**Tracked dredging robot with hydraulic power unit**

**Who and why**
- Sewage works and tank-cleaning contractors send crews into sludge tanks and channels. That is slow and dangerous, and the plant stands still.
- They need a small remote-controlled dredging robot on tracks, fed by its own 30 kW hydraulic power unit at the surface.

**What it must do**
- Pump 150 m³/h of sludge at 20 m total head, with solids to 40 mm.
- Clean a strip at least 700 mm wide, and leave at most 80 mm beside a wall.
- Work 50 m from the power unit, submerged to 4 m in sandy sewage.
- Drive at about 15 m/min and push with 2.5 kN.
- Lift its working end with 20 kg of sludge on it, and hold it up if power or the supply line fails.
- Stop every drive on loss of radio or at a stop button.
- Survive being dragged out backwards with 6 kN.

**Size and mass**
- Robot: through a 1.0 m gate, at most 2.0 m long and 0.8 m high, lowered by a one-tonne hoist.
- Robot and power unit travel as one load: 2.3 x 1.6 m, 1.9 m high, 1.6 t dry, with the supply line packed separately.

**Must fit**
- Three-phase 220 V through an IEC 60309 inlet, 125 A.
- Customer's discharge hose: DN100 PN16 flange.
- Site wash water at 6 bar.

**Business**
- 40 sets a year.
- Selling price about €90,000; cost to make at most €45,000.
- Built by a steel fabricator with a small machine shop. No single tool or pattern may cost more than €5,000, and there is no line for series assembly.

# The design

**1. Fitting two machines into one load**

The robot will be about 0.9 m wide and the power unit about 1.4 m. Side by side they make 2.3 m, against 1.6 m allowed. Carrying the robot on top would need a hoist at every stop. So the robot drives in underneath. The frame is 50 mm box tube, with a floor plate at 53 mm and the machinery deck's rails starting at 800 mm. The robot's highest hose passes about 20 mm below them. Motor, tank, cooler and cabinet stand on the deck under a bolted hood.

Four M20 eyes, screwed through the roof into the posts, lift the whole load. If two of them take all 1.6 t, each bears 0.8 t; an M16 eye is good for 0.7 t in a straight pull, an M20 eye for 1.2 t. Slanting slings would push the top frame out of square, so the load hangs from a spreader frame. That puts 11 MPa on a post (8,000 N / 706 mm²) and some 77 MPa on a sill under half the robot and floor, taken on its middle metre, where the tracks stand (2,500 N x (1,700 mm / 4 - 1,000 mm / 8) / 9,800 mm³). The deck's rails bear no more than on the ground.

On each side a strap goes round the web between the chassis side's two windows, and ties the robot to two lugs on the floor.

**2. Where the slurry pump sits**

A pump at the surface would be easier to service. But 150 m³/h in a DN100 hose runs at 5.3 m/s, and 50 m of it loses about 14 m of head (friction factor 0.02). No pump can suck that. The pump therefore rides on the robot's head, directly behind the intake.

**3. Sharing 30 kW**

- Slurry pump: 90 N m x 199 rad/s = 17.9 kW.
- Auger: 300 N m x 10.5 rad/s = 3.15 kW.
- At some 70 % efficiency from motor to shaft, the two need about 30 kW, and the tracks 2.4 kW more.

That is more than the unit's 30 kW, and a second electric motor with its starter would only add cost. One motor drives a tandem pump of 63 + 36 cm³, whose control holds the total at 29 kW. The slurry pump slows a little when the auger works hard. Each section follows its own load, so it makes no flow at rest and the motor starts unloaded.

**4. Cleaning close to a wall**

A motor on the auger's end would add 146 mm on that side and break the 80 mm limit. The motor stands in the middle on a column and drives through a 2:1 bevel pair. Its 210 N m become 420 N m before losses, for 300 N m needed.

Two half augers of opposite hand, 220 mm across, sweep sludge to the middle. Cross screws tie them to one shaft, so their thrusts cancel there. The outer bearings are self-aligning and float 3 mm, so the welded head needn't be in line. An 800 mm scraper of wear steel takes what the augers leave. The tracks are 810 mm over both, so but for 5 mm at each edge the robot drives on floor it has cleaned.

**5. Keeping grit out of the auger's bearings**

Six seals run on hardened 420 stainless sleeves that can be renewed without replacing a shaft. At the gearbox, grease goes between an inner double-lip seal and an outer one that faces the slurry, whose pressure at 4 m depth closes its lip. The grease shuts the first seal and flushes the second. Each outer end has a sunk grease nipple.

**6. Lifting and holding the head**

Two cylinders, 40/25 mm, pull on the head. At 16 MPa each gives 766 mm² x 16 = 12.3 kN. Their lever about the pivot is 184 mm as parked and 129 mm fully raised, so they give 4.5 and 3.2 kN m. Head and sludge, some 190 kg taken at the auger's 0.6 m, need 1.1 kN m.

The arms are 40 x 60 x 4 mm S355 tube, cranked over the hood's back. The range is -10 to +30 degrees; the scraper lands at about -4. A pilot-operated check valve on the chassis holds the load.

**7. Tracks that slip before they stall**

Bought rubber tracks, 180 mm wide, spread 400 kg over about 0.36 m², or 11 kPa. Each sprocket sits directly on a 200 cm³ orbital motor. Rated pull is 2 x 400 N m / 0.115 m = 7.0 kN before losses, nearly three times the push asked for, so grip is the limit. A gearbox would add seals in the mud and gain nothing. A screw and fork tension each belt.

**8. A pump that lives on sand**

- The 220 mm impeller at 1,900 rpm has a tip speed of 21.9 m/s. Half of u²/g gives about 24 m of head.
- The impeller is open, with four vanes over a renewable wear plate. Both are 42CrMo4, machined soft and then hardened. Shims take up wear.
- The volute is cast iron. Its curved chamber would be slow to weld. Its pattern and the impeller's must each stay within the €5,000 tooling limit; neither is priced yet.
- A double mechanical seal in an oil chamber protects the bearings.

**9. Hoses and control**

Twelve lines make up the umbilical: eleven hoses and a lamp cable. The slurry motor's pair has 25 mm bore, which keeps 88 L/min at 3 m/s. Self-sealing couplers join the hoses at both ends, and clamp bars 180 mm off the plates take the pull. Oil hoses to the head's motors leave through an open-fronted notch, so the cover lifts off with them in place. The emergency stop, the stop button, the radio's stop relay, the overload relay and the oil switch lie in series, and each stops the oil pump.

**How it is made**

At 40 sets a year, dies don't pay.

- Frame, chassis, head, tank: laser-cut plate and sawn tube, folded where needed, welded and painted. S355 goes into arms, cylinder lugs and chassis sides, S235 into most of the rest.
- Hood panels: 2 mm sheet, laser-cut flat and powder-coated.
- Driven shafts, hubs, carriers, pump covers: turned from bar. Gear seats are finished after welding.
- Flights: ring segments pressed to a helix.
- Volute: sand-cast, then machined. The impeller is cast too, and hardened after machining.
- Stainless steel: for the pump shaft, auger trunnions, seal parts, water pipes and small fittings.
- Bought: motors, oil pump, cylinders, valves, bevel gears, bearings, tracks, seals, switchgear.

**Order of assembly and service**

1. Build the wheels, then the track units.
2. Build the auger shaft into the gear case, slide on the augers, then fit trunnions, pinion and motor.
3. Build the slurry pump from its housing down, and dowel it to the head's shelf.
4. Bolt track units to the chassis; pin on the head by its arms, then the cylinders; fit hoses, covers and lamps.
5. Weld and paint the frame. Fit motor and pump, tank, cooler and cabinet, then wiring, hoses, panels and lifting eyes.
6. Drive the robot in and strap it down.

Filter elements lift out through two roof hatches. Gauges are read through a side window that comes off for the relief valves.

**Check against the brief**

- Flow and head: to be tested. At 200 rpm and full torque the auger would slow the pump to an estimated 1,700 rpm, where half of u²/g gives only 19.5 m. Its valve therefore has a spool of half that flow, 22 L/min, for 100 rpm. Auger and tracks draw about 3.15 / 0.7 + 9 L/min x 16 MPa / 60 = 6.9 kW, and the 22.1 kW left turn the pump at some 1,800 rpm, for 22 m. The 50 m hose alone takes some 14 of the 20 m, and flow leaves the 84 mm branch at 7.5 m/s, which will wear its 8 mm wall; how long that lasts has to be found on the first volute. Whether the auger feeds the pump well enough at 100 rpm, and what the shortened vanes cost in head, is to be tested.
- Solids 40 mm: missed by 0.4 mm at the scraper, met by the other openings; jamming is to be tested. The guard's slots are 43 x 46 mm. The vanes are cut back 15 mm at their inner ends, which leaves about 45 mm between them at the shroud; at full length it would be 38 mm. The narrowest places on the way from the augers to the pump, between gear drum and hood and between the impeller's hub and the wear plate, are about 42 mm. Below the suction port the scraper's upper edge stands only 39.6 mm off the drum (√(127² + 38²) - 93), so a 40 mm stone under the drum must go round its end, and may jam there. That edge must get a 5 mm chamfer, which opens the gap to 41 mm (√(127² + 43²) - 93). A hand fits through the guard, so the auger turns only while its lever on the transmitter is held, and the mains plug must be out before anyone reaches into the head. The head needs a warning plate that says so, which isn't in the model yet.
- Strip width: met, 800 mm against 700. Beside a wall: met, about 50 mm against 80, with the spray hoses outermost.
- 50 m reach: not shown. The model draws only a short loop of umbilical, so its length, with the way down into the tank, has to be fixed. Losses of some 1.9 MPa leave the slurry motor 14.1 of 16 MPa, and it needs 13.2; the loss has to be worked out for cold oil too, then tested.
- 4 m depth: to be tested.
- Speed: met on paper, 21 rpm gives 15 m/min. Push: the drives meet it, but 2.5 kN needs a grip of 0.64 on a 400 kg robot, and more under water. Slime will hardly give that, so ballast or tracks with a deeper bite must be worked out before release, then tested in slime.
- Lifting 20 kg: met through the whole travel. Holding: met for loss of power or umbilical, but missed for a burst in the short hoses after the check valve. Each cylinder must carry its own dual pilot-operated check valve, with no hose between, in place of the one on the chassis; its room beside the arm through the whole lift, and the hoses to it, have to be worked out.
- Stops: met by the circuit. After a plain push button anyone can start again at once, so the door also has a latching emergency stop, with a 40 mm mushroom head on a yellow plate.
- 6 kN drag: to be tested. The tow lug sees only 14 MPa across its eye, but it pulls on the 10 mm tail plate between the chassis sides. The 136 mm strip under the outlet may bend at about 250 MPa (568 N m / 2,270 mm³), against 355 MPa for S355.
- Robot size: met, about 1.78 m long, 0.90 m wide over hoses and 0.73 m high with the head down, against 2.0, 1.0 and 0.8 m.
- Hoist: met, with four lifting eyes and an estimated 400 kg against one tonne.
- One load: met in size, about 2.05 x 1.44 m and 1.72 m high with antenna, against 2.3 x 1.6 m and 1.9 m. The head stands out some 90 mm at the front.
- Mass: estimated at 1.3 t, to be weighed. A tenth more still passes.
- Supply: met, about 100 A through the 125 A inlet. Flange: met, eight 18 mm holes on a 180 mm circle, as DN100 PN16 has. Water: the 18 x 2 mm pipes bear 6 bar at 2 MPa (0.6 MPa x 14 mm / 4 mm), but the spray hoses have no rating in the model yet and must be chosen for it.
- Cost: not costed; a costing against the €45,000 has to come before release. Painted steel, flat laser-cut panels, one electric motor and only two cast parts serve it.

Other weak spots: the 25 mm pivot shaft reaches about 350 MPa if the head is caught near the top of its lift at full cylinder pull (13 kN x 41 mm / 1,534 mm³), so it is hardened shafting. The frame has no fork pockets, and there is no reel for the umbilical. The lifting eyes are to be tested with 1.6 t before the first delivery.

The model that follows doesn't have the cylinders' own check valves. They hold up its release, because a falling head could hurt someone.

design.py (build123d, millimetres) builds the pieces and their assembly, and ends with product, the parts list, where each made piece names the folder of its shop programs. Part 1 of 6:

FILE: design.py
"""Portable tracked dredging robot, parked in the frame of its 30 kW hydraulic power unit."""

import functools
import math

from build123d import *


# ---- Power unit: x across, y from its front face to the rear, z up
UNIT_W, UNIT_L, UNIT_H = 1400, 1800, 1550
TUBE, TUBE_WALL, TUBE_R = 50, 4, 6
HOOD_Z = 800  # lower edge of the panels
FLOOR_T, DECK_T, PANEL_T = 3, 4, 2
FLOOR = TUBE + FLOOR_T  # the robot stands here
DECK = HOOD_Z + TUBE + DECK_T
JOIST_Y = (460, 900, 1340)
END_BOLT_X = [244 * (k - 2.5) for k in range(6)]
SIDE_BOLT_Y = [UNIT_L / 2 + 390 * k for k in range(-2, 3)]
POST_BOLT_Z = [(HOOD_Z + UNIT_H) / 2 + 166 * (k - 1.5) for k in range(4)]
RAIL_Z = (HOOD_Z + TUBE / 2, UNIT_H - TUBE / 2)
FRAME_EYE, EYE_BOSS_H, LASH_Y = 20, 30, (700, 1400)  # thread and boss of the posts' lifting eyes; places of the robot's lashing lugs
VENT_X, VENT_Z, VENT_SLOT, VENT_PITCH, VENT_COUNT = -372, 1176, (72, 20), (91, 52), (6, 12)
WINDOW_X, WINDOW_Z, WINDOW = 372, 1174, (564, 472)
SERVICE_HOLE, SERVICE_COVER, PANE_T = 300, 360, 4  # roof hatches and gauge window
SERVICE_SCREWS = [(165, 0), (0, 165), (-165, 0), (0, -165)]
PANE_AT, GAUGE_VENT_Y, ANTENNA_AT = (170, 1225), -360, (560, 700)  # from the middle of side and roof
PARK_X, PARK_Y, PARK_TURN = -112, 60, 5  # where the robot is parked

# ---- Control cabinet
CABINET, CABINET_T, CABINET_Y, CABINET_Z = (545, 450, 220), 1.5, 8, 1169
DOOR, DOOR_GAP, HINGE_INSET, HINGE_BLOCK = (492, 398, 20), 2, 12, (20, 14)
FOAM, FOAM_SQUEEZE, DOOR_FRAME_T = 10, 3, 2
DOOR_FRAME = DOOR[2] + FOAM - FOAM_SQUEEZE  # its depth behind the face
CONTROL_PITCH, CONTROL_ROWS, CONTROL_HOLE = 54, (-40, -112), 22.3  # IEC 60947-5-1, 22 mm
LOCK_X, LOCK_Y = 209, -22
STAND_X, STAND_BOLT_Y = 200, (45, 150)
PLATE, PLATE_Y, PLATE_T, PLATE_STANDOFF = (480, 310), 35, 4, 12  # mounting plate
PLATE_EARTHS, DOOR_EARTH_AT, DECK_EARTH_AT = [(-228, 55 * k - 90) for k in range(4)], (-190, -160), (402, 400)
DOOR_CLIPS = [(-170, y) for y in (*CONTROL_ROWS, sum(CONTROL_ROWS) / 2)]
PLATE_SCREWS = [(x, y) for x in (-228, 228) for y in (-143, 143)]
BOARD, BOARD_CORNER, BOARD_AT, BOARD_STANDOFF = (160, 100, 1.6), 3, (130, -80), 12
BOARD_SCREWS = [(x, y) for x in (-75, 75) for y in (-45, 45)]
BOARD_TERMINALS = {"supply": (62, 40), "inputs": (-10, 40), "valves": (-14, -40), "lamps": (56, -40)}
SWITCHGEAR = {  # width, height, depth and places on the mounting plate
    "Breaker": ((105, 140, 86), [(-160, 55)]),
    "Contactor": ((62, 115, 120), [(-60, 65), (10, 65), (80, 65)]),
    "Control breaker": ((54, 90, 70), [(10, -85)]),
    "Starter timer": ((30, 90, 100), [(221, 62)]),
    "Power supply": ((64, 125, 112), [(170, 62)]),
    "Overload relay": ((62, 70, 105), [(-60, -85)]),
    "Radio receiver": ((90, 80, 45), [(-160, -90)]),
}
GLANDS = {"Power gland": (40, (-190, -115, -40)), "Control gland": (20, tuple(15 + 40 * k for k in range(6)))}  # thread and places
GLAND_Y = -175

# ---- Oil supply
MOTOR_X, MOTOR_Y, MOTOR_FEET, MOTOR_AXIS = -350, 1130, (318, 305), 200  # IEC 200L B35; y is its flange face
MOTOR_FOOT_Y, MOTOR_FLANGE, MOTOR_SPIGOT, MOTOR_BOLTS = 133, 400, 300, 350
BEARER, MOUNT_H, BELL_L, BELL_END = (60, 20, 900), 40, 204, (220, 28)
OIL_PUMP_PILOT, OIL_PUMP_FLANGE, OIL_PUMP_SPAN = (127, 12.7), (213, 147, 16), 181  # SAE J744 C two-bolt face
OIL_SHAFT, OIL_SHAFT_KEY = (31.75, 55.6), (7.94, 3.5)  # SAE J744 32-1: diameter and length; its key's width and flank, which bears 90 MPa at 195 N m
MOTOR_SHAFT, MOTOR_KEY = (55, 110), (16, 4)
COUPLING_D, COUPLING_GAP, COUPLING_HUBS, JAW_PLAY = 120, 30, ((100, 65), (80, 50)), 2  # jaw coupling size 55; hubs on motor and pump: diameter and length
MOTOR_Z = DECK + BEARER[1] + MOUNT_H + MOTOR_AXIS
TANK, TANK_T, TANK_X, TANK_Y, LID_T = (560, 1000, 420), 4, 320, 980, 8
TANK_FOOT, TANK_FOOT_Y, TANK_BOLT_X = (640, 60, 10), 440, 302
TANK_Z = DECK + TANK_FOOT[2]
LID_Z = TANK_Z + TANK[2] + LID_T
HATCH_AT, HATCH_HOLE, HATCH_D, HATCH_BOLTS = (90, -340), 200, 260, 232
GASKET_T, GASKET_SET = 2, 1.6  # as cut, and squeezed
FILTER_AT, FILTER_BOWL, FILTER_BOLTS = ((-170, -380), (-190, 420)), 90, 124  # return and suction
TANK_BOSS, DRAIN_BOSS, TANK_PORT = (25, 12), (36, 14), 18  # M18 x 1.5 for breather, level switch and drain
BREATHER_AT, SWITCH_AT, TANK_DRAIN_AT, GAUGE_Z, GAUGE_PITCH = (190, -120), (200, 300), (220, 220), 300, 127
CASE_DRAIN_AT, CASE_DRAIN_PORT, DROP_PIPE = (-150, -110), 27, (35, 2, 260)  # the oil pump's leakage comes back under the oil level; outside, wall and length
MANIFOLD, MANIFOLD_AT, MANIFOLD_BOLT, VALVE_PITCH = (90, 320, 80), (60, 90), 146, 52
PORT_Z, VALVE_BOLTS = (22, 58), [(x, y) for x in (-20.25, 20.25) for y in (-15.5, 15.5)]  # ISO 4401-03
COOLER, COOLER_Y, COOLER_FEET = (520, 90, 560), 130, [(x, y) for x in (-230, 230) for y in (-65, 65)]
UNION_PLATE, UNION_X, UNION_Y, UNION_Z = (570, 210, 10), -150, 1730, 120
INLET_X, INLET_BOLTS = 260, [(x, y) for x in (-45, 45) for y in (-45, 45)]  # IEC 60309, 125 A
INLET_FLANGE, INLET_HOLE = (114, 114, 10), 72  # width, height and corner; its hole in the plate
INLET_BOX_L, INLET_BOX_T, INLET_ENTRY, INLET_GLAND = 140, 4, 102, 40  # the box over its terminals: depth, wall, and its gland's place and thread
MAINS_D, MAINS_X, MAINS_Y = 32, 668, (430, 1700)  # the mains cable runs on the deck, round the tank
CLIP_D, CLIP_W, CLIP_T, CLIP_REACH, CLIP_X, CLIP_Y = 40, 20, 2, 32, 510, [660 + 300 * k for k in range(4)]  # DIN 3016 clips, and their places along it
UNION_PITCH, UNION_ROW = 56, 27
LINES = {  # the umbilical: column and row on the tail plate, and the union that each line takes
    "left track A": (0, -1, "Union"), "left track B": (1, -1, "Union"), "lift A": (2, -1, "Union"), "lift B": (3, -1, "Union"),
    "right track A": (4, -1, "Union"), "right track B": (5, -1, "Union"), "drain": (1, 1, "Drain union"), "auger A": (4, 1, "Auger union"), "auger B": (5, 1, "Auger union"),
    "pump P": (2, 1, "Main union"), "pump T": (3, 1, "Main union"), "lamps": (0, 1, "Lamp socket"),
}
UNIONS = {  # thread, coupler, and the outside of the hose in the umbilical and behind the plate
    "Union": (20, 32, 18, 18), "Drain union": (20, 28, 18, 18), "Auger union": (27, 40, 26, 20), "Main union": (27, 46, 36, 26), "Lamp socket": (20, 24, 8, 8),
}
FINE_PITCH = {TANK_PORT: 1.5, 20: 1.5, 27: 2}
UNION_L, COUPLER_L, FERRULE_L, MAIN_FERRULE_L = 48, 110, 45, 55
GRIP_POST, GRIP_POST_X, GRIP_T, GRIP_CAP, GRIP_SQUEEZE = (25, 180), 178, 20, 28, 0.6  # the umbilical's strain relief at both ends
GRIP_SCREW_X = [2 * UNION_PITCH * k for k in (-1, 0, 1)]

# ---- Robot: x across from its middle, y to the rear, z up
TRACK_X, TRACK_W, BAND, TREAD, LINKS = 315, 180, 20, 14, 37  # rubber track 180 x 72 x 37
CORD, HORN_H, HORN_X, POCKET, MUD_HOLE = 10.6, 22, (14, 26), (26, 38), (24, 30)
SPROCKET_R, IDLER_R, ROLLER_R, TEETH, TOOTH_H, SPROCKET_T = 104, 90, 50, 10, 16, 20
BELT_Z = FLOOR + TREAD + BAND  # inner face of the lower run
SPROCKET = (1350, BELT_Z + SPROCKET_R)
IDLER = (356, BELT_Z + IDLER_R)
ROLLERS = [(640 + 160 * k, BELT_Z + ROLLER_R) for k in range(4)]
FRAME_W, FRAME_T, FRAME_Y, FRAME_Z = 130, 6, (470, 1205), (115, 240)
FRAME_IN = FRAME_W - 2 * FRAME_T
SIDE_PLAY, SPANNER_WINDOW = 0.5, (76, 78)  # each side of fork and wheels, until their bolts draw the webs in
FORK_W = FRAME_IN - 2 * SIDE_PLAY
FORK_T, FORK_H, FORK_R, FORK_TIP, FORK_BACK, TENSION_Y, TENSION_T, TENSION_L = 8, 70, 12, -24, 112, 515, 15, 90
FRAME_END_T, MOTOR_PLATE_T = 10, 15
PAD, PAD_Y, PAD_Z, PAD_BOLTS = (130, 60, 30), (720, 1040), 194, [(y, z) for y in (-46, 46) for z in (-15, 15)]
SEAL_W, SLEEVE_D, SLEEVE_L, SLEEVE_FLANGE = 7, 25, 11, (56, 3)
SPROCKET_BOLTS, HUB_L, HUB_RECESS = 92, 63, 19
SIDE_X, SIDE_T = TRACK_X - FRAME_W / 2 - PAD[2], 8  # outer face of the chassis
SIDE_Y, SIDE_Z, SIDE_WINDOW, SIDE_WINDOW_Y = (540, 1440), (150, 495), (200, 130), (900, 1160)
BELLY_T, BELLY_Y = 4, 650
BROW, BROW_Y = (60, 40, 600), 590
BROW_TOP = SIDE_Z[1] + BROW[1]
COVER_T, COVER_Y, COVER_NOSE = 3, (720, 1450), 622
COVER = [(235, 585), (300, 520), (300, 485)]  # right half: top edge, shoulder, hem
BULKHEAD_Y, BULKHEAD_T, TAIL_T, EAR_X, EAR_Z, EAR_HOLE = 750, 8, 10, 195, 612, 26
FRONT_EAR_X, FRONT_EAR_Z = 115, 602  # the robot's mass centre lies between these and the bulkhead's ears
GROMMET_X, GROMMET_HOLE = 80, 24
RAIL_X, COVER_SEAM, COVER_SCREW_Y = 195, 820, (790, 850, 1120, 1390)
HOSE_NOTCH, TRIM_LAP, TRIM_T = (326, 200, 30), 7, 3  # width, length and corner of the way for the hoses
TAIL_UNION_Z, OUTLET_Z, OUTLET_Y = 515, 340, (1339, 1505)
OUTLET_D, OUTLET_FLANGE = 108, (220, 180, 18, 20)  # EN 1092 DN100 PN16: outside, bolt circle, holes, thickness
CHECK_VALVE_Z, CHECK_VALVE_BOLT = 535, 56
LAMP_X, LAMP_Y, LAMP_Z, LAMP_D = 188, 570, 608, 102
LAMP_BOLTS = [(x, 24) for x in (-12, 12)]

PIVOT, PIVOT_D, PIVOT_BORE, SHAFT_L = (590, 415), 25, 25.1, 470
ARM_X, ARM, ARM_WALL, KNEE, ARM_TAIL = 180, (40, 60), 4, (316, 470), 36
BOSS_D, BOSS_L, BUSH_D, BUSH_FLANGE = 45, 48, 32, 3
FOOT, BEAM_T, FOOT_BOLTS = (88, 80, 12), 10, [(x, y) for x in (-32, 32) for y in (-24, 24)]
CYLINDER_X, CYLINDER_BASE, CYLINDER_EYE = 265, (480, 565), (115, 378)
CYLINDER_L = math.dist(CYLINDER_BASE, CYLINDER_EYE)
BARREL_L, EYE_W, EYE_D, PIN_D, LUG_T, LUG_GAP = 275, 30, 40, 20, 10, 31
PIN_GRIP = LUG_GAP + 2 * LUG_T + 0.5
CYLINDER_PORTS, CYLINDER_CLOSED, STROKE = (100, 240), 324, 120
BANJO_TURNS = (-45, 30)  # from inboard toward the rear; the rear one points past the front of the arm's knee, which rises beside it
LIFT = (-10, 30)
TRAVEL = 600  # out of the frame, until the head can lift clear of the hood
TRAVEL_TURN = round(math.degrees(TRAVEL / (SPROCKET_R + CORD)))

# ---- Head: u to the rear and v up from the auger's axis; it leans back
AUGER, HEAD_LEAN = (20, 225), 22
HEAD_W, END_T = 820, 8
HEAD_IN = HEAD_W - 2 * END_T
GUARD_T, GUARD_U, GUARD_MID, GUARD_WING, GUARD_FOLD = 3, -130, 60, 132, 25
SLOT, SLOT_PITCH, SLOT_COLUMNS, SLOT_ROWS = (43, 46), 55, 14, (30, 86)  # they pass 40 mm solids; rows: from the fold
GUARD_BOLT_X, GUARD_BOLT_S = [95 * (k - 3.5) for k in range(8)], GUARD_WING - 12
TAB_X, TAB_S, TAB_L, GUARD_BAR = 391, (16, 48), 22, (20, 10)  # upper and lower tab: from the fold
HOOD_T, HOOD_TOP, HOOD_BACK, HOOD_BEVEL, HOOD_LOW = 5, 146, 140, 58, -65
SCRAPER, SCRAPER_BEVEL, SCRAPER_V, SCRAPER_BOLT_V = (800, 56, 8), 30, -94, -50
SCRAPER_BOLT_X = [side * x for side in (-1, 1) for x in (140, 255, 370)]
CASE, CASE_WALL, CASE_R, CASE_V, CASE_TOP_T, CARTRIDGE_FLANGE = 120, 10, 15, (70, 195), 12, (124, 8)
CASE_TOP = CASE_V[1] + CASE_TOP_T + CARTRIDGE_FLANGE[1]  # the motor's face
DRUM_D, DRUM_BORE, DRUM_W, DRUM_OPENING, STAY_V = 186, 158, 124, 96, 77  # the gear case's foot
CASE_PLUG, FILLER_V = 18, 172  # M18 x 1.5; 2 L of gear oil ISO VG 220 stand up to the filler, over gears, NUP206 and 6207s; the 6008 above it is sealed and greased for life
GEAR_MODULE, GEAR_TEETH, GEAR_FACE, GEAR_SHIFT = 5, (15, 30), 28, 0.3  # bevel gears
PINION_V, WHEEL_X, WHEEL_BORE = (50, 85), (8, 50), 40  # front and back of each, from the apex
CARRIER_D, CARRIER_SPIGOT, CARRIER_BOLTS, CARRIER_FLANGE, CARRIER_L, CARRIER_NOSE = 160, 6, 173, 8, 42, 66
WEAR_SLEEVE, WEAR_SLEEVE_FIT = (34.5, 40, 26), 0.05  # the augers' seals run on these: bore, land and length; interference
AUGER_SEAL_D, OIL_SEAL_W, OIL_SEAL_Z = 55, 8, 18  # grease is fed between a carrier's two seals; it shuts the inner one and flushes the outer one
CARTRIDGE_D, SOCKET_BEARING_V, OIL_WAY_V = 88, 172, 160
AUGER_D, AUGER_TUBE, AUGER_WALL, AUGER_X, AUGER_PITCH, FLIGHT_T = 220, 80, 5, (94, 356), 170, 5
FLIGHT_TURN = 179  # half a turn, less the root gap of the butt weld
AUGER_COLLARS, AUGER_SHAFT_L, FLIGHT_X = (10, 43), 40, 97
AUGER_SQUARE, SQUARE_PLAY, SQUARE_PILOT = 27, 0.4, 28  # each auger may lie half a degree off the shaft's line
AUGER_SCREW_X, AUGER_SCREW_SEAT, AUGER_SCREW_ROOM = 121, 29, 18  # a cross screw ties each auger to the shaft, in which their thrusts cancel; its head lies sunk
TRUNNION_D, TRUNNION_BOLTS, TRUNNION_FLANGE, AUGER_FLOAT, HUB_HOLE = 50, 76, (98, 8), 3, 30
SEAL_CUP_L, SHIELD_T, SHIELD_GAP, HUB_SLEEVE_X = 20, 3, 0.75, 345  # the cup round each hub seal, and where its sleeve begins
NIPPLE_RECESS, HUB_GREASE_WAY, HUB_GREASE_HOLE = (24, 18), 64, 3  # a trunnion's grease way: recess, length and outlet
LUBRICATOR_X, LUBRICATOR_U = 95, 15
GREASE_BLOCK, GREASE_WAY, GREASE_DEPTH, GREASE_X = (LUBRICATOR_X + 12 - CASE / 2, 25, 25), 5, 13, 80
RIB_T, RIB_CLEAR = 10, 11
PIPE_D, PIPE_WALL, CLAMP, CLAMP_BOLT = 18, 2, (42, 30, 16.5), 13  # DIN 3015-1 light clamp, group 2
SPRAY_U, SPRAY_L, SPRAY_CLAMP_X, NOZZLE_X = -78, 750, 82, [225 * (k - 1.5) for k in range(4)]
SPRAY_V, SPRAY_BRACKET_T = CASE_TOP + CLAMP[2], 15
SPRAY_AIM, SPRAY_HOLE = 20, 8  # the jets pass in front of the guard, and strike the sediment ahead of the auger
SOCKET_D, SOCKET_BORE, SOCKET_NECK, SOCKET_L = 26, PIPE_D + 0.2, 16, 25  # the nozzles' tees
WATER_PIPE_Y, WATER_CLAMP_Y = (700, 1420), (880, 1300)

# ---- Slurry pump
PUMP_Y, SHELF_Z, SHELF_T, SHELF_R = 385, 212, 10, 138
DUCT_W, DUCT_H, DUCT_T, DUCT_END = 190, 70, 5, 455
INLET_D, IMPELLER_D, IMPELLER_H, VANES = 110, 220, 70, 4
OPENING_D, COVER_D, PUMP_FLANGE_T, SPIGOT_L, PUMP_BOLTS = 228, 268, 10, 29, 248
VOLUTE_H, VOLUTE_R, CHAMBER_R, VOLUTE_WALL, VOLUTE_OFFSET, VOLUTE_STOCK = 130, 103, 45, 8, 13, 3
NOZZLE_D, NOZZLE_L, SLURRY_HOSE_D, CUFF_L = 100, 236, 116, 96  # tails for DN100 hose
BEAD_D, BEAD_W, BEAD_PITCH, HOSE_CLAMP_W = 105, 10, 44, 24  # two beads on each tail, and a clamp behind each
SHELF_BOLT_ANGLES, DOWEL, DOWEL_BORE, DOWEL_HOLE = (-25, 25, 155, 205), (8, 28), 7.97, 8.2
VOLUTE_Z = SHELF_Z + PUMP_FLANGE_T + VOLUTE_H / 2
ROOF_Z = VOLUTE_Z + VOLUTE_H / 2 - SPIGOT_L  # underside of the back plate
WEB_T, HOUSING_D, HOUSING_WAIST, HOUSING_L, HOUSING_BOLTS = 18, 120, 98, 160, 150
HOUSING_FOOT, HOUSING_BARREL = (168, 24), (136, 58)  # diameter and top
HOUSING_RING, HOUSING_GROOVE = (128, 3), (4, 2.4)  # O-ring: bore and cord; its groove: width and depth
SEAL_SHAFT, SEAL_SEAT, SEAL_HEAD_L, SEAT_RING, OIL_ROOM = 30, (55, 8), 36, (50, 124, 6), 118  # double mechanical seal, the ring over its lower seat, its oil chamber
OIL_GALLERY = ((90, OIL_ROOM, 56), (64, 92, 36))  # the chamber rises round the lower bearing and the upper seat, so that its air gathers above the faces: inside, outside and top
LOWER_BEARING_Z, THRUST_BEARING_Z = 44, 126  # above the housing's foot
OIL_PLUG_Z = 48  # 0.36 L of oil ISO VG 32 go in at one plug until they stand at the other, 13 mm over the upper faces
PUMP_MOTOR_FLANGE, FLANGE_SCREWS = (190, 20), 105

# ---- Standard parts
BEARINGS = {  # bore, outside, width
    "Wheel": (20, 47, 14),  # 6204
    "Pinion": (30, 62, 16), "Socket": (40, 68, 15), "Carrier": (35, 72, 17), "Hub": (30, 62, 20),  # NUP206, 6008, 6207, 2206
    "Lower": (35, 80, 21), "Thrust": (50, 90, 30.2),  # 6307, 3210
}
SEAT_FIT, SLIP_FIT = 0.01, 0.04  # k5 journals; clearance taken off a shaft
TIGHT_SEAT, SLIDING_SEAT = -0.02, 0.02  # N7 and H7 bores
BEARING_20, SHOULDER_30 = BEARINGS["Wheel"], 56
SEAT_20, SEAT_30 = BEARING_20[1] + TIGHT_SEAT, BEARINGS["Hub"][1] + TIGHT_SEAT
SHIM_T, END_PLAY = 0.5, 0.1  # DIN 988 shim rings, chosen at assembly
PILOT_D, ORBITAL_BOLTS = 82.5, 106.4  # SAE A four-bolt face
DRIVE_D, DRIVE_SHOULDER, DRIVE_L, DRIVE_KEY, DRIVE_FLANGE_T = 25, 12, 55, (18, 50), 14  # orbital motors' shafts
ORBITAL_PORTS, ORBITAL_PORT_X, ORBITAL_DRAIN = ((-14, 54), (14, 82)), 52, (46, 111)
PISTON_PILOT, PISTON_BOLTS, PISTON_FLANGE = (125, 9), 160, (150, 18)  # ISO 3019-2, size 125, four bolts
PISTON_SHAFT = (30, 10, 70, (22, 62))  # diameter, shoulder, length and key
PISTON_KNEE, PISTON_HEAD, PISTON_BLOCK, PISTON_TURN = 66, (48, 155), (88, 76, 56), 15
KEYS, KEYWAY = {8: (7, 4), 12: (8, 5)}, 3.3  # DIN 6885, by width: height, and depth in the shaft
SHAFT_GAP = 2  # before a motor shaft's end
PINION_TOP = CASE_TOP - DRIVE_SHOULDER - SHAFT_GAP
CIRCLIPS = {20: (19, 1.3, 1.2, 2.6, 4), 25: (23.9, 1.3, 1.2, 3, 4.4), 50: (47, 2.15, 2, 5.1, 6.9)}  # DIN 471: groove's root and width; thickness, back and lug
WASHER, WEDGE_T = (36, 5), 2.5
SMALL_PORT = (10, 1, 8)  # M10 x 1 and its length, for DIN 906 plugs and DIN 71412 nipples
RIVET_NUT = {6: (9, 14), 8: (11, 16)}  # body and length
PITCH = {3: 0.5, 4: 0.7, 5: 0.8, 6: 1, 8: 1.25, 10: 1.5, 12: 1.75, 16: 2}
CLEAR = {3: 3.4, 4: 4.5, 5: 5.5, 6: 6.6, 8: 9, 10: 11, 12: 13.5, 16: 17.5}
HEXAGON = {6: (10, 4, 5.2), 8: (13, 5.3, 6.8), 10: (16, 6.4, 8.4), 12: (18, 7.5, 10.8), 16: (24, 10, 14.8)}  # flats, head, nut
CAP = {3: (5.5, 2.5), 4: (7, 3), 5: (8.5, 4), 6: (10, 5), 8: (13, 6), 10: (16, 8), 12: (18, 10), 16: (24, 14)}  # head, key

UP, DOWN = (Align.CENTER, Align.CENTER, Align.MIN), (Align.CENTER, Align.CENTER, Align.MAX)
SIDES = (-1, 1)


# ======================================================================== Sketches and features

def sin(degrees):
    return math.sin(math.radians(degrees))


def cos(degrees):
    return math.cos(math.radians(degrees))


def tan(degrees):
    return math.tan(math.radians(degrees))


def polar(radius, angle, centre=(0, 0)):
    return centre[0] + radius * cos(angle), centre[1] + radius * sin(angle)


def bolt_circle(diameter, count, start=0):
    return [polar(diameter / 2, start + 360 * k / count) for k in range(count)]


def heading(start, end):
    return math.degrees(math.atan2(end[1] - start[1], end[0] - start[0]))


def mirrored(half):
    """The whole outline, from its right half."""
    return [(-x, y) for x, y in reversed(half)] + list(half)


def outline(*corners, plane=Plane.XY):
    """A closed outline through corners (x, y) or (x, y, radius)."""
    with BuildSketch() as sketch:
        with BuildLine():
            Polyline([corner[:2] for corner in corners], close=True)
        make_face()
        for x, y, radius in (corner for corner in corners if len(corner) == 3):
            fillet(sketch.vertices().sort_by_distance((x, y))[0], radius)
    face = sketch.face()
    return plane * (face if face.normal_at().Z > 0 else -face)


def turned(*corners, lead_in=0.5):
    """Half section of a round piece through (diameter, z), anticlockwise; outside corners get a lead-in chamfer."""
    points, broken = [Vector(d / 2, z) for d, z in corners], []
    for before, corner, after in zip(points[-1:] + points, points, points[1:] + points[:1]):
        back, on = before - corner, after - corner
        square = abs(back.normalized().dot(on.normalized())) < 0.01
        if lead_in and corner.X > 0 and square and on.cross(back).Z > 0 and min(back.length, on.length) > 2.2 * lead_in:
            broken += [corner + back.normalized() * lead_in, corner + on.normalized() * lead_in]
        else:
            broken.append(corner)
    return outline(*[(point.X, point.Y) for point in broken], plane=Plane.XZ)


def ring(bore, outside, low, high, lead_in=0.5):
    return turned((bore, low), (outside, low), (outside, high), (bore, high), lead_in=lead_in)


def inset(line, depth):
    """The open line moved to its right by depth."""
    ways = [heading(a, b) for a, b in zip(line, line[1:])]
    moved = []
    for point, before, after in zip(line, ways[:1] + ways, ways + ways[-1:]):
        bend = (before - after + 180) % 360 - 180
        moved.append(polar(depth / cos(bend / 2), before - bend / 2 - 90, point))
    return moved


def folded(line, thickness, radius, plane):
    """Section of a folded sheet; line is its outer face, running clockwise."""
    inner = inset(line, thickness)
    return outline(line[0], *[(*p, radius + thickness) for p in line[1:-1]], line[-1], inner[-1], *[(*p, radius) for p in inner[-2:0:-1]], inner[0], plane=plane)


def box_section(width, height, wall=TUBE_WALL, radius=TUBE_R):
    with BuildSketch() as sketch:
        RectangleRounded(width, height, radius)
        RectangleRounded(width - 2 * wall, height - 2 * wall, radius - wall, mode=Mode.SUBTRACT)
    return sketch.sketch


def annulus(bore, outside):
    with BuildSketch() as sketch:
        Circle(outside / 2)
        Circle(bore / 2, mode=Mode.SUBTRACT)
    return sketch.sketch


def facing(origin, normal, x=None):
    return Plane(origin=origin, x_dir=x or ((1, 0, 0) if abs(normal[0]) < 0.5 else (0, 1, 0)), z_dir=normal)


def holes(plane, points, diameter, depth):
    """Round holes, sunk from the plane."""
    with Locations(plane), Locations(*points):
        Cylinder(diameter / 2, depth, align=DOWN, mode=Mode.SUBTRACT)


def blind_threads(plane, points, size, depth):
    """Tapped holes, drilled three pitches deeper than the thread."""
    holes(plane, points, size, depth)
    holes(plane, points, round(size - PITCH[size] + 0.01, 1), depth + 3 * PITCH[size])


def hexagon(flats, low, high):
    """A hexagon along z with its corners chamfered."""
    corner = flats / cos(30)
    with BuildPart() as part:
        revolve(turned((0, low), (flats, low), (corner + 0.1, low + 0.06 * flats), (corner + 0.1, high - 0.06 * flats), (flats, high), (0, high), lead_in=0))
        with BuildSketch(Plane.XY.offset(low)):
            RegularPolygon(corner / 2, 6)
        extrude(amount=high - low, mode=Mode.INTERSECT)
    return part.part


def key_for(shaft):
    """Width, height and seat depth of this shaft's key."""
    width = 8 if shaft <= 30 else 12
    return width, *KEYS[width]


def key_seat(diameter, low, high):
    """A round-ended key, as it lies on a shaft's +x side."""
    width, height, depth = key_for(diameter)
    with BuildPart() as key:
        with BuildSketch(Plane.YZ.offset(diameter / 2 - depth)):
            with Locations((0, (low + high) / 2)):
                SlotOverall(high - low, width, rotation=90)
        extrude(amount=height)
    return key.part


def keyway(bore, low, high):
    """A broached keyway, on a bore's +x side."""
    with Locations((0, 0, low)):
        Box(bore / 2 + KEYWAY, key_for(bore)[0], high - low, align=(Align.MIN, Align.CENTER, Align.MIN), mode=Mode.SUBTRACT)


def circlip_groove(shaft, z):
    """Corners of a DIN 471 groove that begins at z."""
    root, width, *_ = CIRCLIPS[round(shaft)]
    return (shaft, z), (root, z), (root, z + width), (shaft, z + width)


def chamfer_bore(plane, diameter, depth=1, angle=45):
    """Chamfers the mouth of a bore that is sunk from the plane's origin."""
    with Locations(plane):
        Cone(diameter / 2, diameter / 2 + depth * tan(angle), depth, align=DOWN, mode=Mode.SUBTRACT)


def top(z):
    return Plane.XY.offset(z)


def underside(z):
    return facing((0, 0, z), (0, 0, -1))


# ======================================================================== Track units

BELT_SPAN = SPROCKET[0] - IDLER[0]
BELT_RISE = 2 * math.degrees(math.atan((SPROCKET_R - IDLER_R) / BELT_SPAN))  # slope of the upper run


def belt_outline(offset):
    """The belt's line at this offset from its inner face, about the sprocket's axis."""
    front, big, small = (-BELT_SPAN, IDLER_R - SPROCKET_R), SPROCKET_R + offset, IDLER_R + offset
    with BuildSketch(Plane.YZ) as sketch:
        with BuildLine():
            rear = CenterArc((0, 0), big, -90, 180 + BELT_RISE)
            nose = CenterArc(front, small, 90 + BELT_RISE, 180 - BELT_RISE)
            Line(rear @ 1, nose @ 0)
            Line(nose @ 1, rear @ 0)
        make_face()
    return sketch.sketch


def belt_links(shift):
    """A plane on the belt's inner face at each link, looking outward; the first lies shift pitches above the rear."""
    front = (-BELT_SPAN, IDLER_R - SPROCKET_R)
    wraps = math.radians(180 + BELT_RISE) * (SPROCKET_R + CORD), math.radians(180 - BELT_RISE) * (IDLER_R + CORD)
    length, planes = sum(wraps) + 2 * BELT_SPAN, []
    for k in range(LINKS):
        run = (math.pi / 2 * (SPROCKET_R + CORD) + (k + shift) * length / LINKS) % length
        for centre, radius, start, wrap in (((0, 0), SPROCKET_R, -90, wraps[0]), (front, IDLER_R, 90 + BELT_RISE, wraps[1])):
            if 0 <= run < wrap + BELT_SPAN:
                angle = start + math.degrees(min(run, wrap) / (radius + CORD))
                point = polar(max(run - wrap, 0), angle + 90, polar(radius, angle, centre))
                planes.append(facing((0, *point), (0, *polar(1, angle))))
            run -= wrap + BELT_SPAN
    return planes


def make_track():
    def chevron(half, width, z):
        apex, tip = 2, 2 - 0.3 * half
        return outline((-half, tip - width / 2), (0, apex - width / 2), (half, tip - width / 2), (half, tip + width / 2), (0, apex + width / 2), (-half, tip + width / 2), plane=top(z))

    with BuildPart() as lug:
        loft([chevron(TRACK_W / 2 - 1, 36, BAND - 8), chevron(TRACK_W / 2 - 14, 22, BAND + TREAD + 1)], ruled=True)
    with BuildPart() as horns:  # on the steel inserts
        for side in SIDES:
            extrude(outline((-15, 3), (15, 3), (7, -HORN_H), (-7, -HORN_H), plane=Plane.YZ.offset(side * sum(HORN_X) / 2)), (HORN_X[1] - HORN_X[0]) / 2, both=True)
    with BuildPart() as part:
        with Locations(belt_links(0.5)):
            add(lug.part)
        extrude(belt_outline(BAND + TREAD), TRACK_W, both=True, mode=Mode.INTERSECT)
        extrude(belt_outline(BAND), TRACK_W / 2, both=True)
        extrude(belt_outline(0), TRACK_W, both=True, mode=Mode.SUBTRACT)
        with Locations(belt_links(0.5)):
            add(horns.part)
        with Locations(belt_links(0)):  # pockets for the sprocket's teeth, which push the mud out through the band
            Box(*POCKET, 2 * TOOTH_H + 2, mode=Mode.SUBTRACT)
            Box(*MUD_HOLE, BAND + TREAD, align=UP, mode=Mode.SUBTRACT)
    return part.part


def make_track_frame():
    half, nose = FRAME_W / 2, 37
    with BuildPart() as part:
        extrude(folded(mirrored([(half, FRAME_Z[1]), (half, FRAME_Z[0])]), FRAME_T, 8, Plane.XZ.offset(-FRAME_Y[1])), FRAME_Y[1] - FRAME_Y[0])
        for x in (-half, half - FRAME_T):  # the webs run on to the idler
            extrude(outline((FRAME_Y[0], FRAME_Z[0]), (FRAME_Y[0], IDLER[1] + nose), (IDLER[0] - 45, IDLER[1] + nose, 20), (IDLER[0] - 45, IDLER[1] - nose, 20), plane=Plane.YZ.offset(x)), FRAME_T)
        with BuildSketch(Plane.YZ):
            with Locations(*ROLLERS):
                Circle(CLEAR[10] / 2)
            with Locations((IDLER[0] + 10, IDLER[1])):  # the idler's travel
                SlotCenterToCenter(44, CLEAR[10])
            with Locations((TENSION_Y + TENSION_T + SPANNER_WINDOW[0] / 2 + 1, IDLER[1] - 3)):  # a 24 mm spanner swings through 45 degrees
                RectangleRounded(*SPANNER_WINDOW, 6)
        extrude(amount=half, both=True, mode=Mode.SUBTRACT)
    return part.part


def make_frame_end():
    with BuildPart() as part:
        with BuildSketch():
            RectangleRounded(FRAME_W, FRAME_Z[1] - FRAME_Z[0], 3)
        extrude(amount=FRAME_END_T)
    return part.part


def make_motor_plate():
    front = FRAME_Y[1] + FRAME_END_T - SPROCKET[0]
    with BuildPart() as part:
        extrude(outline((front, -66), (66, -66, 25), (66, 66, 25), (-66, 66, 25), (front, 44)), MOTOR_PLATE_T)
        holes(top(MOTOR_PLATE_T), [(0, 0)], PILOT_D, MOTOR_PLATE_T)
        holes(top(MOTOR_PLATE_T), bolt_circle(ORBITAL_BOLTS, 4, 45), 10, MOTOR_PLATE_T)
    return part.part


def make_tension_plate():
    with BuildPart() as part:
        Box(FRAME_IN, 90, TENSION_T, align=UP)
        holes(top(TENSION_T), [(0, 0)], 16, TENSION_T)
    return part.part


def make_frame_pad():
    with BuildPart() as part:
        Box(*PAD, align=UP)
        holes(top(PAD[2]), PAD_BOLTS, 12, PAD[2])
    return part.part


def make_fork():
    with BuildPart() as part:
        extrude(folded(mirrored([(FORK_W / 2, FORK_BACK), (FORK_W / 2, FORK_TIP)]), FORK_T, FORK_R, Plane.XY), FORK_H / 2, both=True)
        holes(Plane.YZ.offset(FORK_W / 2), [(0, 0)], CLEAR[10], FORK_W)
    return part.part


def collar_half(span):
    """Half the distance between the bearings of a wheel that fills this span."""
    return span / 2 - SIDE_PLAY - SLEEVE_L - BEARING_20[2]


def wheel_bore(span):
    """Corners of a wheel's bore: bearing and seal seats at both ends."""
    shoulder = collar_half(span)
    end = shoulder + BEARING_20[2] + SEAL_W
    return end, [(SEAT_20, end), (SEAT_20, shoulder), (40, shoulder), (40, -shoulder), (SEAT_20, -shoulder), (SEAT_20, -end)]


def make_roller():
    end, bore = wheel_bore(FRAME_IN)
    tread, waist, gap = 2 * ROLLER_R, 2 * (ROLLER_R - HORN_H - 2), HORN_X[1] + 2
    with BuildPart() as part:
        revolve(turned((tread, -end), (tread, -gap), (waist, -gap), (waist, gap), (tread, gap), (tread, end), *bore, lead_in=1))
    return part.part


def make_idler():
    end, bore = wheel_bore(FORK_W - 2 * FORK_T)
    rim, hub = HORN_X[0] - 2, 65
    with BuildPart() as part:
        revolve(turned((hub, -end), (hub, -rim), (2 * IDLER_R, -rim), (2 * IDLER_R, rim), (hub, rim), (hub, end), *bore, lead_in=1))
        holes(top(rim), bolt_circle(124, 8), 24, 2 * rim)  # mud holes
    return part.part


def make_axle(span):
    end, collar, journal = span / 2 - SIDE_PLAY - 0.2, collar_half(span), BEARING_20[0] + SEAT_FIT
    with BuildPart() as part:
        revolve(turned((0, -end), (journal, -end), (journal, -collar), (26, -collar), (26, collar), (journal, collar), (journal, end), (0, end)))
        for plane in (top(end), underside(-end)):
            blind_threads(plane, [(0, 0)], 10, 22)
    return part.part


def make_roller_axle():
    return make_axle(FRAME_IN)


def make_idler_axle():
    return make_axle(FORK_W - 2 * FORK_T)


def make_seal_sleeve(land=SLEEVE_D):
    """The seal runs on its ground land; its flange covers the seal but for a narrow gap, which is packed with grease."""
    bore, (flange, thickness) = BEARING_20[0] + 0.2, SLEEVE_FLANGE
    with BuildPart() as part:
        revolve(turned((bore, 0), (land, 0), (land, SLEEVE_L - thickness), (flange, SLEEVE_L - thickness), (flange, SLEEVE_L), (bore, SLEEVE_L)))
    return part.part


def make_sprocket():
    with BuildPart() as part:
        with BuildSketch():
            Circle(SPROCKET_R)
            with PolarLocations(0, TEETH):
                add(outline((SPROCKET_R - 4, -15), (SPROCKET_R + TOOTH_H, -6, 4), (SPROCKET_R + TOOTH_H, 6, 4), (SPROCKET_R - 4, 15)))
            Circle(30.2, mode=Mode.SUBTRACT)
        extrude(amount=SPROCKET_T)
        holes(top(SPROCKET_T), bolt_circle(SPROCKET_BOLTS, 6, 30), CLEAR[10], SPROCKET_T)
        holes(top(SPROCKET_T), bolt_circle(156, 5), 30, SPROCKET_T)
    return part.part


def make_sprocket_hub():
    seat = HUB_L - SPROCKET_T
    with BuildPart() as part:
        revolve(turned((DRIVE_D, 0), (52, 0), (52, seat - 15), (115, seat - 15), (115, seat), (60, seat), (60, HUB_L), (40, HUB_L), (40, HUB_L - HUB_RECESS), (DRIVE_D, HUB_L - HUB_RECESS)))
        keyway(DRIVE_D, 0, HUB_L)
        holes(top(seat), bolt_circle(SPROCKET_BOLTS, 6, 30), 10, 15)
    return part.part


def make_end_washer():
    with BuildPart() as part:
        revolve(ring(CLEAR[8], WASHER[0], 0, WASHER[1], lead_in=0))
    return part.part


# ======================================================================== Chassis

def make_chassis_side():
    """The brow beam lies in a notch, and is welded on three sides."""
    (front, rear), (low, high), motor = SIDE_Y, SIDE_Z, 70
    horn, (before, behind) = BROW_TOP - 5, (BROW_Y + side * (BROW[0] / 2 + 0.2) for side in SIDES)
    with BuildPart() as part:
        extrude(outline((front, horn, 5), (front, 330, 30), (BELLY_Y - 30, low, 20), (SPROCKET[0] - motor, low), (SPROCKET[0] - motor, SPROCKET[1] + motor, 20),
                        (SPROCKET[0] + motor, SPROCKET[1] + motor, 20), (SPROCKET[0] + motor, low), (rear, low), (rear, high),
                        (behind + 90, high, 40), (behind + 25, horn, 10), (behind, horn), (behind, high, 5), (before, high, 5), (before, horn)), SIDE_T)
        with BuildSketch():  # for hosing the chassis out
            with Locations(*[(y, high - SIDE_WINDOW[1] / 2 - 45) for y in SIDE_WINDOW_Y]):
                RectangleRounded(*SIDE_WINDOW, 30)
        extrude(amount=SIDE_T, mode=Mode.SUBTRACT)
        holes(top(SIDE_T), [PIVOT], BOSS_D + 0.2, SIDE_T)
        holes(top(SIDE_T), [(y + dy, PAD_Z + dz) for y in PAD_Y for dy, dz in PAD_BOLTS], CLEAR[12], SIDE_T)
    return part.part


def make_cross_beam():
    with BuildPart() as part:
        extrude(box_section(TUBE, TUBE), SIDE_X - SIDE_T, both=True)
    return part.part


def make_belly_plate():
    length = SPROCKET[0] - 80 - BELLY_Y
    with BuildPart() as part:
        with BuildSketch():
            with Locations((0, length / 2)):
                RectangleRounded(2 * SIDE_X - SIDE_T, length, 5)
            with Locations((0, sum(PAD_Y) / 2 - BELLY_Y)), GridLocations(110, 1, 3, 1):  # drains
                SlotOverall(160, 30, rotation=90, mode=Mode.SUBTRACT)
        extrude(amount=BELLY_T)
    return part.part


def make_brow_beam():
    with BuildPart() as part:
        extrude(box_section(*BROW[:2]), BROW[2] / 2, both=True)
        holes(facing((0, BROW[1] / 2, 0), (0, 1, 0)), [(LAMP_Y + y - BROW_Y, side * LAMP_X + x) for side in SIDES for x, y in LAMP_BOLTS], RIVET_NUT[6][0], TUBE_WALL)
    return part.part


def make_cylinder_lug():
    """Hooks over the brow beam; drawn about the cylinder's base pin."""
    front, rear = (BROW_Y + side * BROW[0] / 2 - CYLINDER_BASE[0] for side in SIDES)
    low, high = SIDE_Z[1] - CYLINDER_BASE[1], BROW_TOP - CYLINDER_BASE[1]
    with BuildPart() as part:
        extrude(outline((rear - 10, high), (rear - 10, high + 12, 4), (-24, 32, 24), (-24, -14, 24), (front - 10, low - 14, 15), (rear - 10, low - 14, 4), (rear - 10, low),
                        (front, low, 5), (front, high, 5)), LUG_T)
        holes(top(LUG_T), [(0, 0)], PIN_D, LUG_T)
    return part.part


def make_lifting_ear():
    """Stands on the brow beam; drawn about its eye."""
    foot, half = BROW_TOP - FRONT_EAR_Z, BROW[0] / 2 - TUBE_R
    with BuildPart() as part:
        extrude(outline((-half, foot), (half, foot), (28, 28, 25), (-28, 28, 25)), LUG_T / 2, both=True)
        holes(top(LUG_T / 2), [(0, 0)], EAR_HOLE, LUG_T)
    return part.part


PIVOT_BOSS_L = SHAFT_L / 2 - ARM_X - BOSS_L / 2 - BUSH_FLANGE - 0.3


def make_pivot_boss():
    with BuildPart() as part:
        revolve(ring(PIVOT_BORE, BOSS_D, -PIVOT_BOSS_L, 0, lead_in=1))
    return part.part


def make_pivot_shaft():
    end = SHAFT_L / 2 - 0.2
    with BuildPart() as part:
        revolve(turned((0, -end), (PIVOT_D - SLIP_FIT, -end), (PIVOT_D - SLIP_FIT, end), (0, end), lead_in=0.6))
        for plane in (top(end), underside(-end)):
            blind_threads(plane, [(0, 0)], 8, 18)
    return part.part


def under_cover(low_half, ears=False):
    """Outline of a cross plate that follows the cover's inside, with or without two lifting ears."""
    _, _, _, crown, shoulder, _ = inset(mirrored(COVER), COVER_T)
    wing = (shoulder[0] - 1, SIDE_Z[1])
    ear = [(EAR_X - 28, crown[1]), (EAR_X - 28, EAR_Z + 28, 26), (EAR_X + 28, EAR_Z + 28, 26), (EAR_X + 28, crown[1])]
    half = [*(ear if ears else []), (*crown, 8), (wing[0], shoulder[1], 8), wing, *low_half]
    return outline(*[(-corner[0], *corner[1:]) for corner in reversed(half)], *half)


def make_bulkhead():
    inside = SIDE_X - SIDE_T
    with BuildPart() as part:
        extrude(under_cover([(inside, SIDE_Z[1]), (inside, 400), (inside - 25, 400), (inside - 25, CHECK_VALVE_Z - 25, 30)], ears=True), BULKHEAD_T)
        holes(top(BULKHEAD_T), [(side * EAR_X, EAR_Z) for side in SIDES], EAR_HOLE, BULKHEAD_T)
        holes(top(BULKHEAD_T), [(side * CHECK_VALVE_BOLT, CHECK_VALVE_Z) for side in SIDES], 6, BULKHEAD_T)
    return part.part


def union_at(line, flip=1):
    """Where a line passes a union plate; the rows change places in the umbilical's loop."""
    column, row, _ = LINES[line]
    return UNION_PITCH * (column - 2.5), flip * row * UNION_ROW


def union_holes(plane, flip, depth):
    for line, (_, _, union) in LINES.items():
        holes(plane, [union_at(line, flip)], UNIONS[union][0], depth)


def make_tail_plate():
    with BuildPart() as part:
        extrude(under_cover([(SIDE_X, SIDE_Z[1]), (SIDE_X, SIDE_Z[0], 5)]), TAIL_T)
        holes(top(TAIL_T), [(0, OUTLET_Z)], OUTLET_D + 0.4, TAIL_T)
        union_holes(facing((0, TAIL_UNION_Z, TAIL_T), (0, 0, 1)), 1, TAIL_T)
    return part.part


def make_grip_post():
    """Holds the umbilical's strain relief off a union plate."""
    diameter, length = GRIP_POST
    with BuildPart() as part:
        Cylinder(diameter / 2, length, align=UP)
        blind_threads(top(length), [(0, 0)], 10, 20)
    return part.part


def hose_seats():
    """Each is a little smaller than its hose."""
    for line, (_, _, union) in LINES.items():
        holes(top(GRIP_T), [union_at(line)], UNIONS[union][2] - GRIP_SQUEEZE, GRIP_T)


def make_grip_bar():
    """Lies between the umbilical's two rows."""
    with BuildPart() as part:
        with BuildSketch():
            RectangleRounded(2 * GRIP_POST_X + 32, 2 * UNION_ROW, 8)
        extrude(amount=GRIP_T)
        hose_seats()
        holes(top(GRIP_T), [(side * GRIP_POST_X, 0) for side in SIDES], CLEAR[10], GRIP_T)
        for side in SIDES:
            blind_threads(grip_edge(side, UNION_ROW), [(x, 0) for x in GRIP_SCREW_X], 8, 20)
    return part.part


def grip_edge(row, height):
    return facing((0, row * height, GRIP_T / 2), (0, row, 0))


def make_grip_cap(row):
    """Clamps one row of hoses to the bar."""
    half, near, far = 3 * UNION_PITCH - 4, row * UNION_ROW, row * (UNION_ROW + GRIP_CAP)
    with BuildPart() as part:
        extrude(outline((-half, near), (half, near), (half, far, 10), (-half, far, 10)), GRIP_T)
        hose_seats()
        holes(grip_edge(row, UNION_ROW + GRIP_CAP), [(x, 0) for x in GRIP_SCREW_X], CLEAR[8], GRIP_CAP)
    return part.part


def make_main_grip_cap():
    return make_grip_cap(1)


def make_small_grip_cap():
    return make_grip_cap(-1)


def make_cover_rail():
    with BuildPart() as part:
        Box(30, SIDE_Y[1] - BULKHEAD_Y - BULKHEAD_T, 10, align=(Align.CENTER, Align.MIN, Align.MAX))
        holes(top(0), [(0, y - BULKHEAD_Y - BULKHEAD_T) for y in COVER_SCREW_Y], 8, 10)
    return part.part


def make_outlet_pipe():
    """Drawn from the tip of its beaded hose tail."""
    bore, length, shoulder = OUTLET_D - 16, OUTLET_Y[1] - OUTLET_Y[0] - 5, CUFF_L + 4
    with BuildPart() as part:
        revolve(turned((bore, 0), (BEAD_D, 0), (BEAD_D, BEAD_W), (NOZZLE_D, BEAD_W), (NOZZLE_D, BEAD_PITCH), (BEAD_D, BEAD_PITCH), (BEAD_D, BEAD_PITCH + BEAD_W), (NOZZLE_D, BEAD_PITCH + BEAD_W),
                       (NOZZLE_D, shoulder), (OUTLET_D, shoulder), (OUTLET_D, length), (bore, length), lead_in=1))
    return part.part


def make_outlet_flange():
    outside, circle, hole, thickness = OUTLET_FLANGE
    with BuildPart() as part:
        extrude(annulus(OUTLET_D + 0.4, outside), thickness)
        holes(top(thickness), bolt_circle(circle, 8, 22.5), hole, thickness)
    return part.part


def make_tow_lug():
    with BuildPart() as part:
        extrude(outline((-45, 0), (45, 0), (26, 62, 24), (-26, 62, 24)), LUG_T)
        holes(top(LUG_T), [(0, 33)], 26, LUG_T)
    return part.part


def shoulder_plane(side):
    """The middle of the cover's sloping shoulder; x runs down it on the right."""
    (x0, z0), (x1, z1) = COVER[:2]
    return facing((side * (x0 + x1) / 2, 0, (z0 + z1) / 2), (side, 0, 1), (1, 0, -side))


def cover_length(front, rear):
    return extrude(folded(mirrored(COVER), COVER_T, COVER_T, Plane.XZ.offset(-rear)), rear - front)


NOSE_LINE = [(COVER_NOSE, BROW_TOP + 4), (COVER_Y[0], COVER[0][1])]
NOSE = facing((0, *(sum(ends) / 2 for ends in zip(*NOSE_LINE))), (0, *polar(1, heading(*NOSE_LINE) + 90)))  # the middle of the cover's sloping front
GROMMETS = [(side * GROMMET_X, 0) for side in SIDES]


def make_front_cover():
    (edge, crown), front = COVER[0], COVER_Y[0]
    with BuildPart() as part:
        cover_length(front + 6, COVER_SEAM - 1)
        extrude(folded([*NOSE_LINE, (front + 20, crown)], COVER_T, COVER_T, Plane.YZ), edge - 8, both=True)
        with BuildSketch(top(crown)):  # the lifting ears pass through
            with Locations(*[(side * EAR_X, BULKHEAD_Y + BULKHEAD_T / 2) for side in SIDES]):
                RectangleRounded(58, BULKHEAD_T + 3, 1)
        extrude(amount=-COVER_T, mode=Mode.SUBTRACT)
        holes(top(crown), [(side * RAIL_X, COVER_SCREW_Y[0]) for side in SIDES], CLEAR[8], COVER_T)
        holes(NOSE, GROMMETS, GROMMET_HOLE, COVER_T)
    return part.part

def hose_notch(offset, z):
    """Open to the front, so that the cover comes off with the hoses in place."""
    half, rear, radius = HOSE_NOTCH[0] / 2 + offset, COVER_SEAM + HOSE_NOTCH[1] + offset, HOSE_NOTCH[2] + offset
    return outline((-half, COVER_SEAM + 1), (half, COVER_SEAM + 1), (half, rear, radius), (-half, rear, radius), plane=top(z))


def make_cover():
    crown, rear = COVER[0][1], COVER_Y[1]
    with BuildPart() as part:
        cover_length(COVER_SEAM + 1, rear)
        extrude(hose_notch(0, crown), -COVER_T, mode=Mode.SUBTRACT)
        holes(top(crown), [(side * RAIL_X, y) for side in SIDES for y in COVER_SCREW_Y[1:]], CLEAR[8], COVER_T)
        for side in SIDES:
            holes(shoulder_plane(side), [(x * CLAMP_BOLT, y) for x in SIDES for y in WATER_CLAMP_Y], RIVET_NUT[6][0], COVER_T)
    return part.part


def make_lamp_bracket():
    height = LAMP_Z - BROW_TOP
    with BuildPart() as part:
        extrude(folded([(42, 0), (0, 0), (0, height + 20)], 3, 3, Plane.YZ), 22, both=True)
        holes(top(3), LAMP_BOLTS, CLEAR[6], 3)
        holes(Plane.XZ, [(0, height)], CLEAR[10], 3)
    return part.part


def make_water_pipe():
    with BuildPart() as part:
        extrude(annulus(PIPE_D - 2 * PIPE_WALL, PIPE_D), WATER_PIPE_Y[1] - WATER_PIPE_Y[0])
    return part.part


# ======================================================================== Lift arms

HEAD = Pos(0, *AUGER) * Rot(-HEAD_LEAN, 0, 0)
BEVEL = HEAD * Pos(0, HOOD_BACK - HOOD_BEVEL / 2, HOOD_TOP - HOOD_BEVEL / 2) * Rot(-45, 0, 0)  # the hood's bevelled back
ARM_FOOT = tuple((BEVEL * Pos(0, 0, BEAM_T + FOOT[2])).position)[1:]
FORE_SLOPE, REAR_SLOPE = heading(ARM_FOOT, KNEE), heading(KNEE, PIVOT)
FORE_L, REAR_L = math.dist(ARM_FOOT, KNEE), math.dist(KNEE, PIVOT)
FOOT_MITRE, KNEE_MITRE = FORE_SLOPE - (45 - HEAD_LEAN), (FORE_SLOPE - REAR_SLOPE) / 2


def mitred_tube(length, start, end):
    """An arm's box section along z; each cut moves by tan(mitre) for each millimetre toward +y."""
    half = ARM[1]
    with BuildPart() as part:
        extrude(top(-half) * box_section(*ARM, ARM_WALL), length + 2 * half)
        extrude(outline((-half, -half * tan(start)), (half, half * tan(start)), (half, length + half * tan(end)), (-half, length - half * tan(end)), plane=Plane.YZ), half, both=True, mode=Mode.INTERSECT)
    return part.part


def make_forearm():
    return mitred_tube(FORE_L, FOOT_MITRE, KNEE_MITRE)


def make_rear_arm():
    with BuildPart() as part:
        add(mitred_tube(REAR_L + ARM_TAIL, -KNEE_MITRE, 0))
        holes(Plane.YZ.offset(ARM[0] / 2), [(0, REAR_L)], BOSS_D + 0.2, ARM[0])
    return part.part


def make_arm_foot():
    with BuildPart() as part:
        with BuildSketch():
            RectangleRounded(*FOOT[:2], 6)
        extrude(amount=FOOT[2])
        holes(top(FOOT[2]), FOOT_BOLTS, CLEAR[8], FOOT[2])
    return part.part


def make_arm_boss():
    with BuildPart() as part:
        revolve(ring(BUSH_D, BOSS_D, -BOSS_L, 0))
    return part.part


def make_arm_bush():
    bore, outside = PIVOT_D + 0.2, BUSH_D + 0.06  # pressing it in closes the bore by about 0.05
    with BuildPart() as part:
        revolve(turned((bore, -BOSS_L), (outside, -BOSS_L), (outside, 0), (BOSS_D - 1, 0), (BOSS_D - 1, BUSH_FLANGE), (bore, BUSH_FLANGE)))
    return part.part


def make_cylinder_pin():
    shank = PIN_D - 0.2
    with BuildPart() as part:
        revolve(turned((0, -4), (28, -4), (28, 0), (shank, 0), *circlip_groove(shank, PIN_GRIP), (shank, PIN_GRIP + 4), (0, PIN_GRIP + 4)))
    return part.part


# ======================================================================== Head

GUARD_LINE = [polar(GUARD_WING, -90 + GUARD_FOLD, (GUARD_U, -GUARD_MID / 2)), (GUARD_U, -GUARD_MID / 2), (GUARD_U, GUARD_MID / 2), polar(GUARD_WING, 90 - GUARD_FOLD, (GUARD_U, GUARD_MID / 2))]


def guard_wing(side):
    """Outer face of the guard's upper (1) or lower (-1) wing; y runs from the fold to the edge."""
    return facing((0, GUARD_U, side * GUARD_MID / 2), (0, -cos(GUARD_FOLD), side * sin(GUARD_FOLD)), (side, 0, 0))


def guard_bolts(side):
    return [(x, GUARD_BOLT_S) for x in GUARD_BOLT_X] + [(x * TAB_X, TAB_S[side < 0]) for x in SIDES]


def make_guard():
    with BuildPart() as part:
        extrude(folded(GUARD_LINE, GUARD_T, 3, Plane.YZ), HEAD_W / 2, both=True)
        for plane, rows in ((guard_wing(1), SLOT_ROWS), (Plane.XZ.offset(-GUARD_U), [0]), (guard_wing(-1), SLOT_ROWS)):
            with BuildSketch(plane):
                with Locations(*[(0, row) for row in rows]), GridLocations(SLOT_PITCH, 1, SLOT_COLUMNS, 1):
                    Rectangle(*SLOT)
            extrude(amount=-GUARD_T, mode=Mode.SUBTRACT)
        for side in SIDES:
            holes(guard_wing(side), guard_bolts(side), CLEAR[8], GUARD_T)
    return part.part


def make_guard_bar():
    with BuildPart() as part:
        Box(HEAD_IN, *GUARD_BAR, align=DOWN)
        holes(top(0), [(x, 0) for x in GUARD_BOLT_X], 8, GUARD_BAR[1])
    return part.part


def make_guard_tab():
    with BuildPart() as part:
        Box(TAB_L, *GUARD_BAR, align=DOWN)
        holes(top(0), [(0, 0)], 8, GUARD_BAR[1])
    return part.part


CARRIER_SCREWS = bolt_circle(CARRIER_BOLTS, 6)


def make_end_plate():
    """Its lower edge stays clear of the floor when the scraper lands."""
    low, *folds, high = inset(GUARD_LINE, GUARD_T)
    back, crown = HOOD_BACK + 3, high[1]
    with BuildPart() as part:
        extrude(outline(low, (back, HOOD_LOW - 12, 10), (back, crown - HOOD_BEVEL, 12), (back - HOOD_BEVEL, crown, 12), high, *[(*fold, 3) for fold in reversed(folds)]), END_T)
        holes(top(END_T), [(0, 0)], TRUNNION_D, END_T)
        holes(top(END_T), bolt_circle(TRUNNION_BOLTS, 4, 45), 8, END_T)
        holes(top(END_T), CARRIER_SCREWS, 12, END_T)  # for the driver
    return part.part


def hood_back(z):
    """y of the hood's back face at the height z, on the robot."""
    return AUGER[0] + HOOD_BACK / cos(HEAD_LEAN) + (z - AUGER[1]) * tan(HEAD_LEAN)


HOOD_LINE = [(-CASE / 2 - 3.3, HOOD_TOP), (HOOD_BACK - HOOD_BEVEL, HOOD_TOP), (HOOD_BACK, HOOD_TOP - HOOD_BEVEL), (HOOD_BACK, HOOD_LOW)]
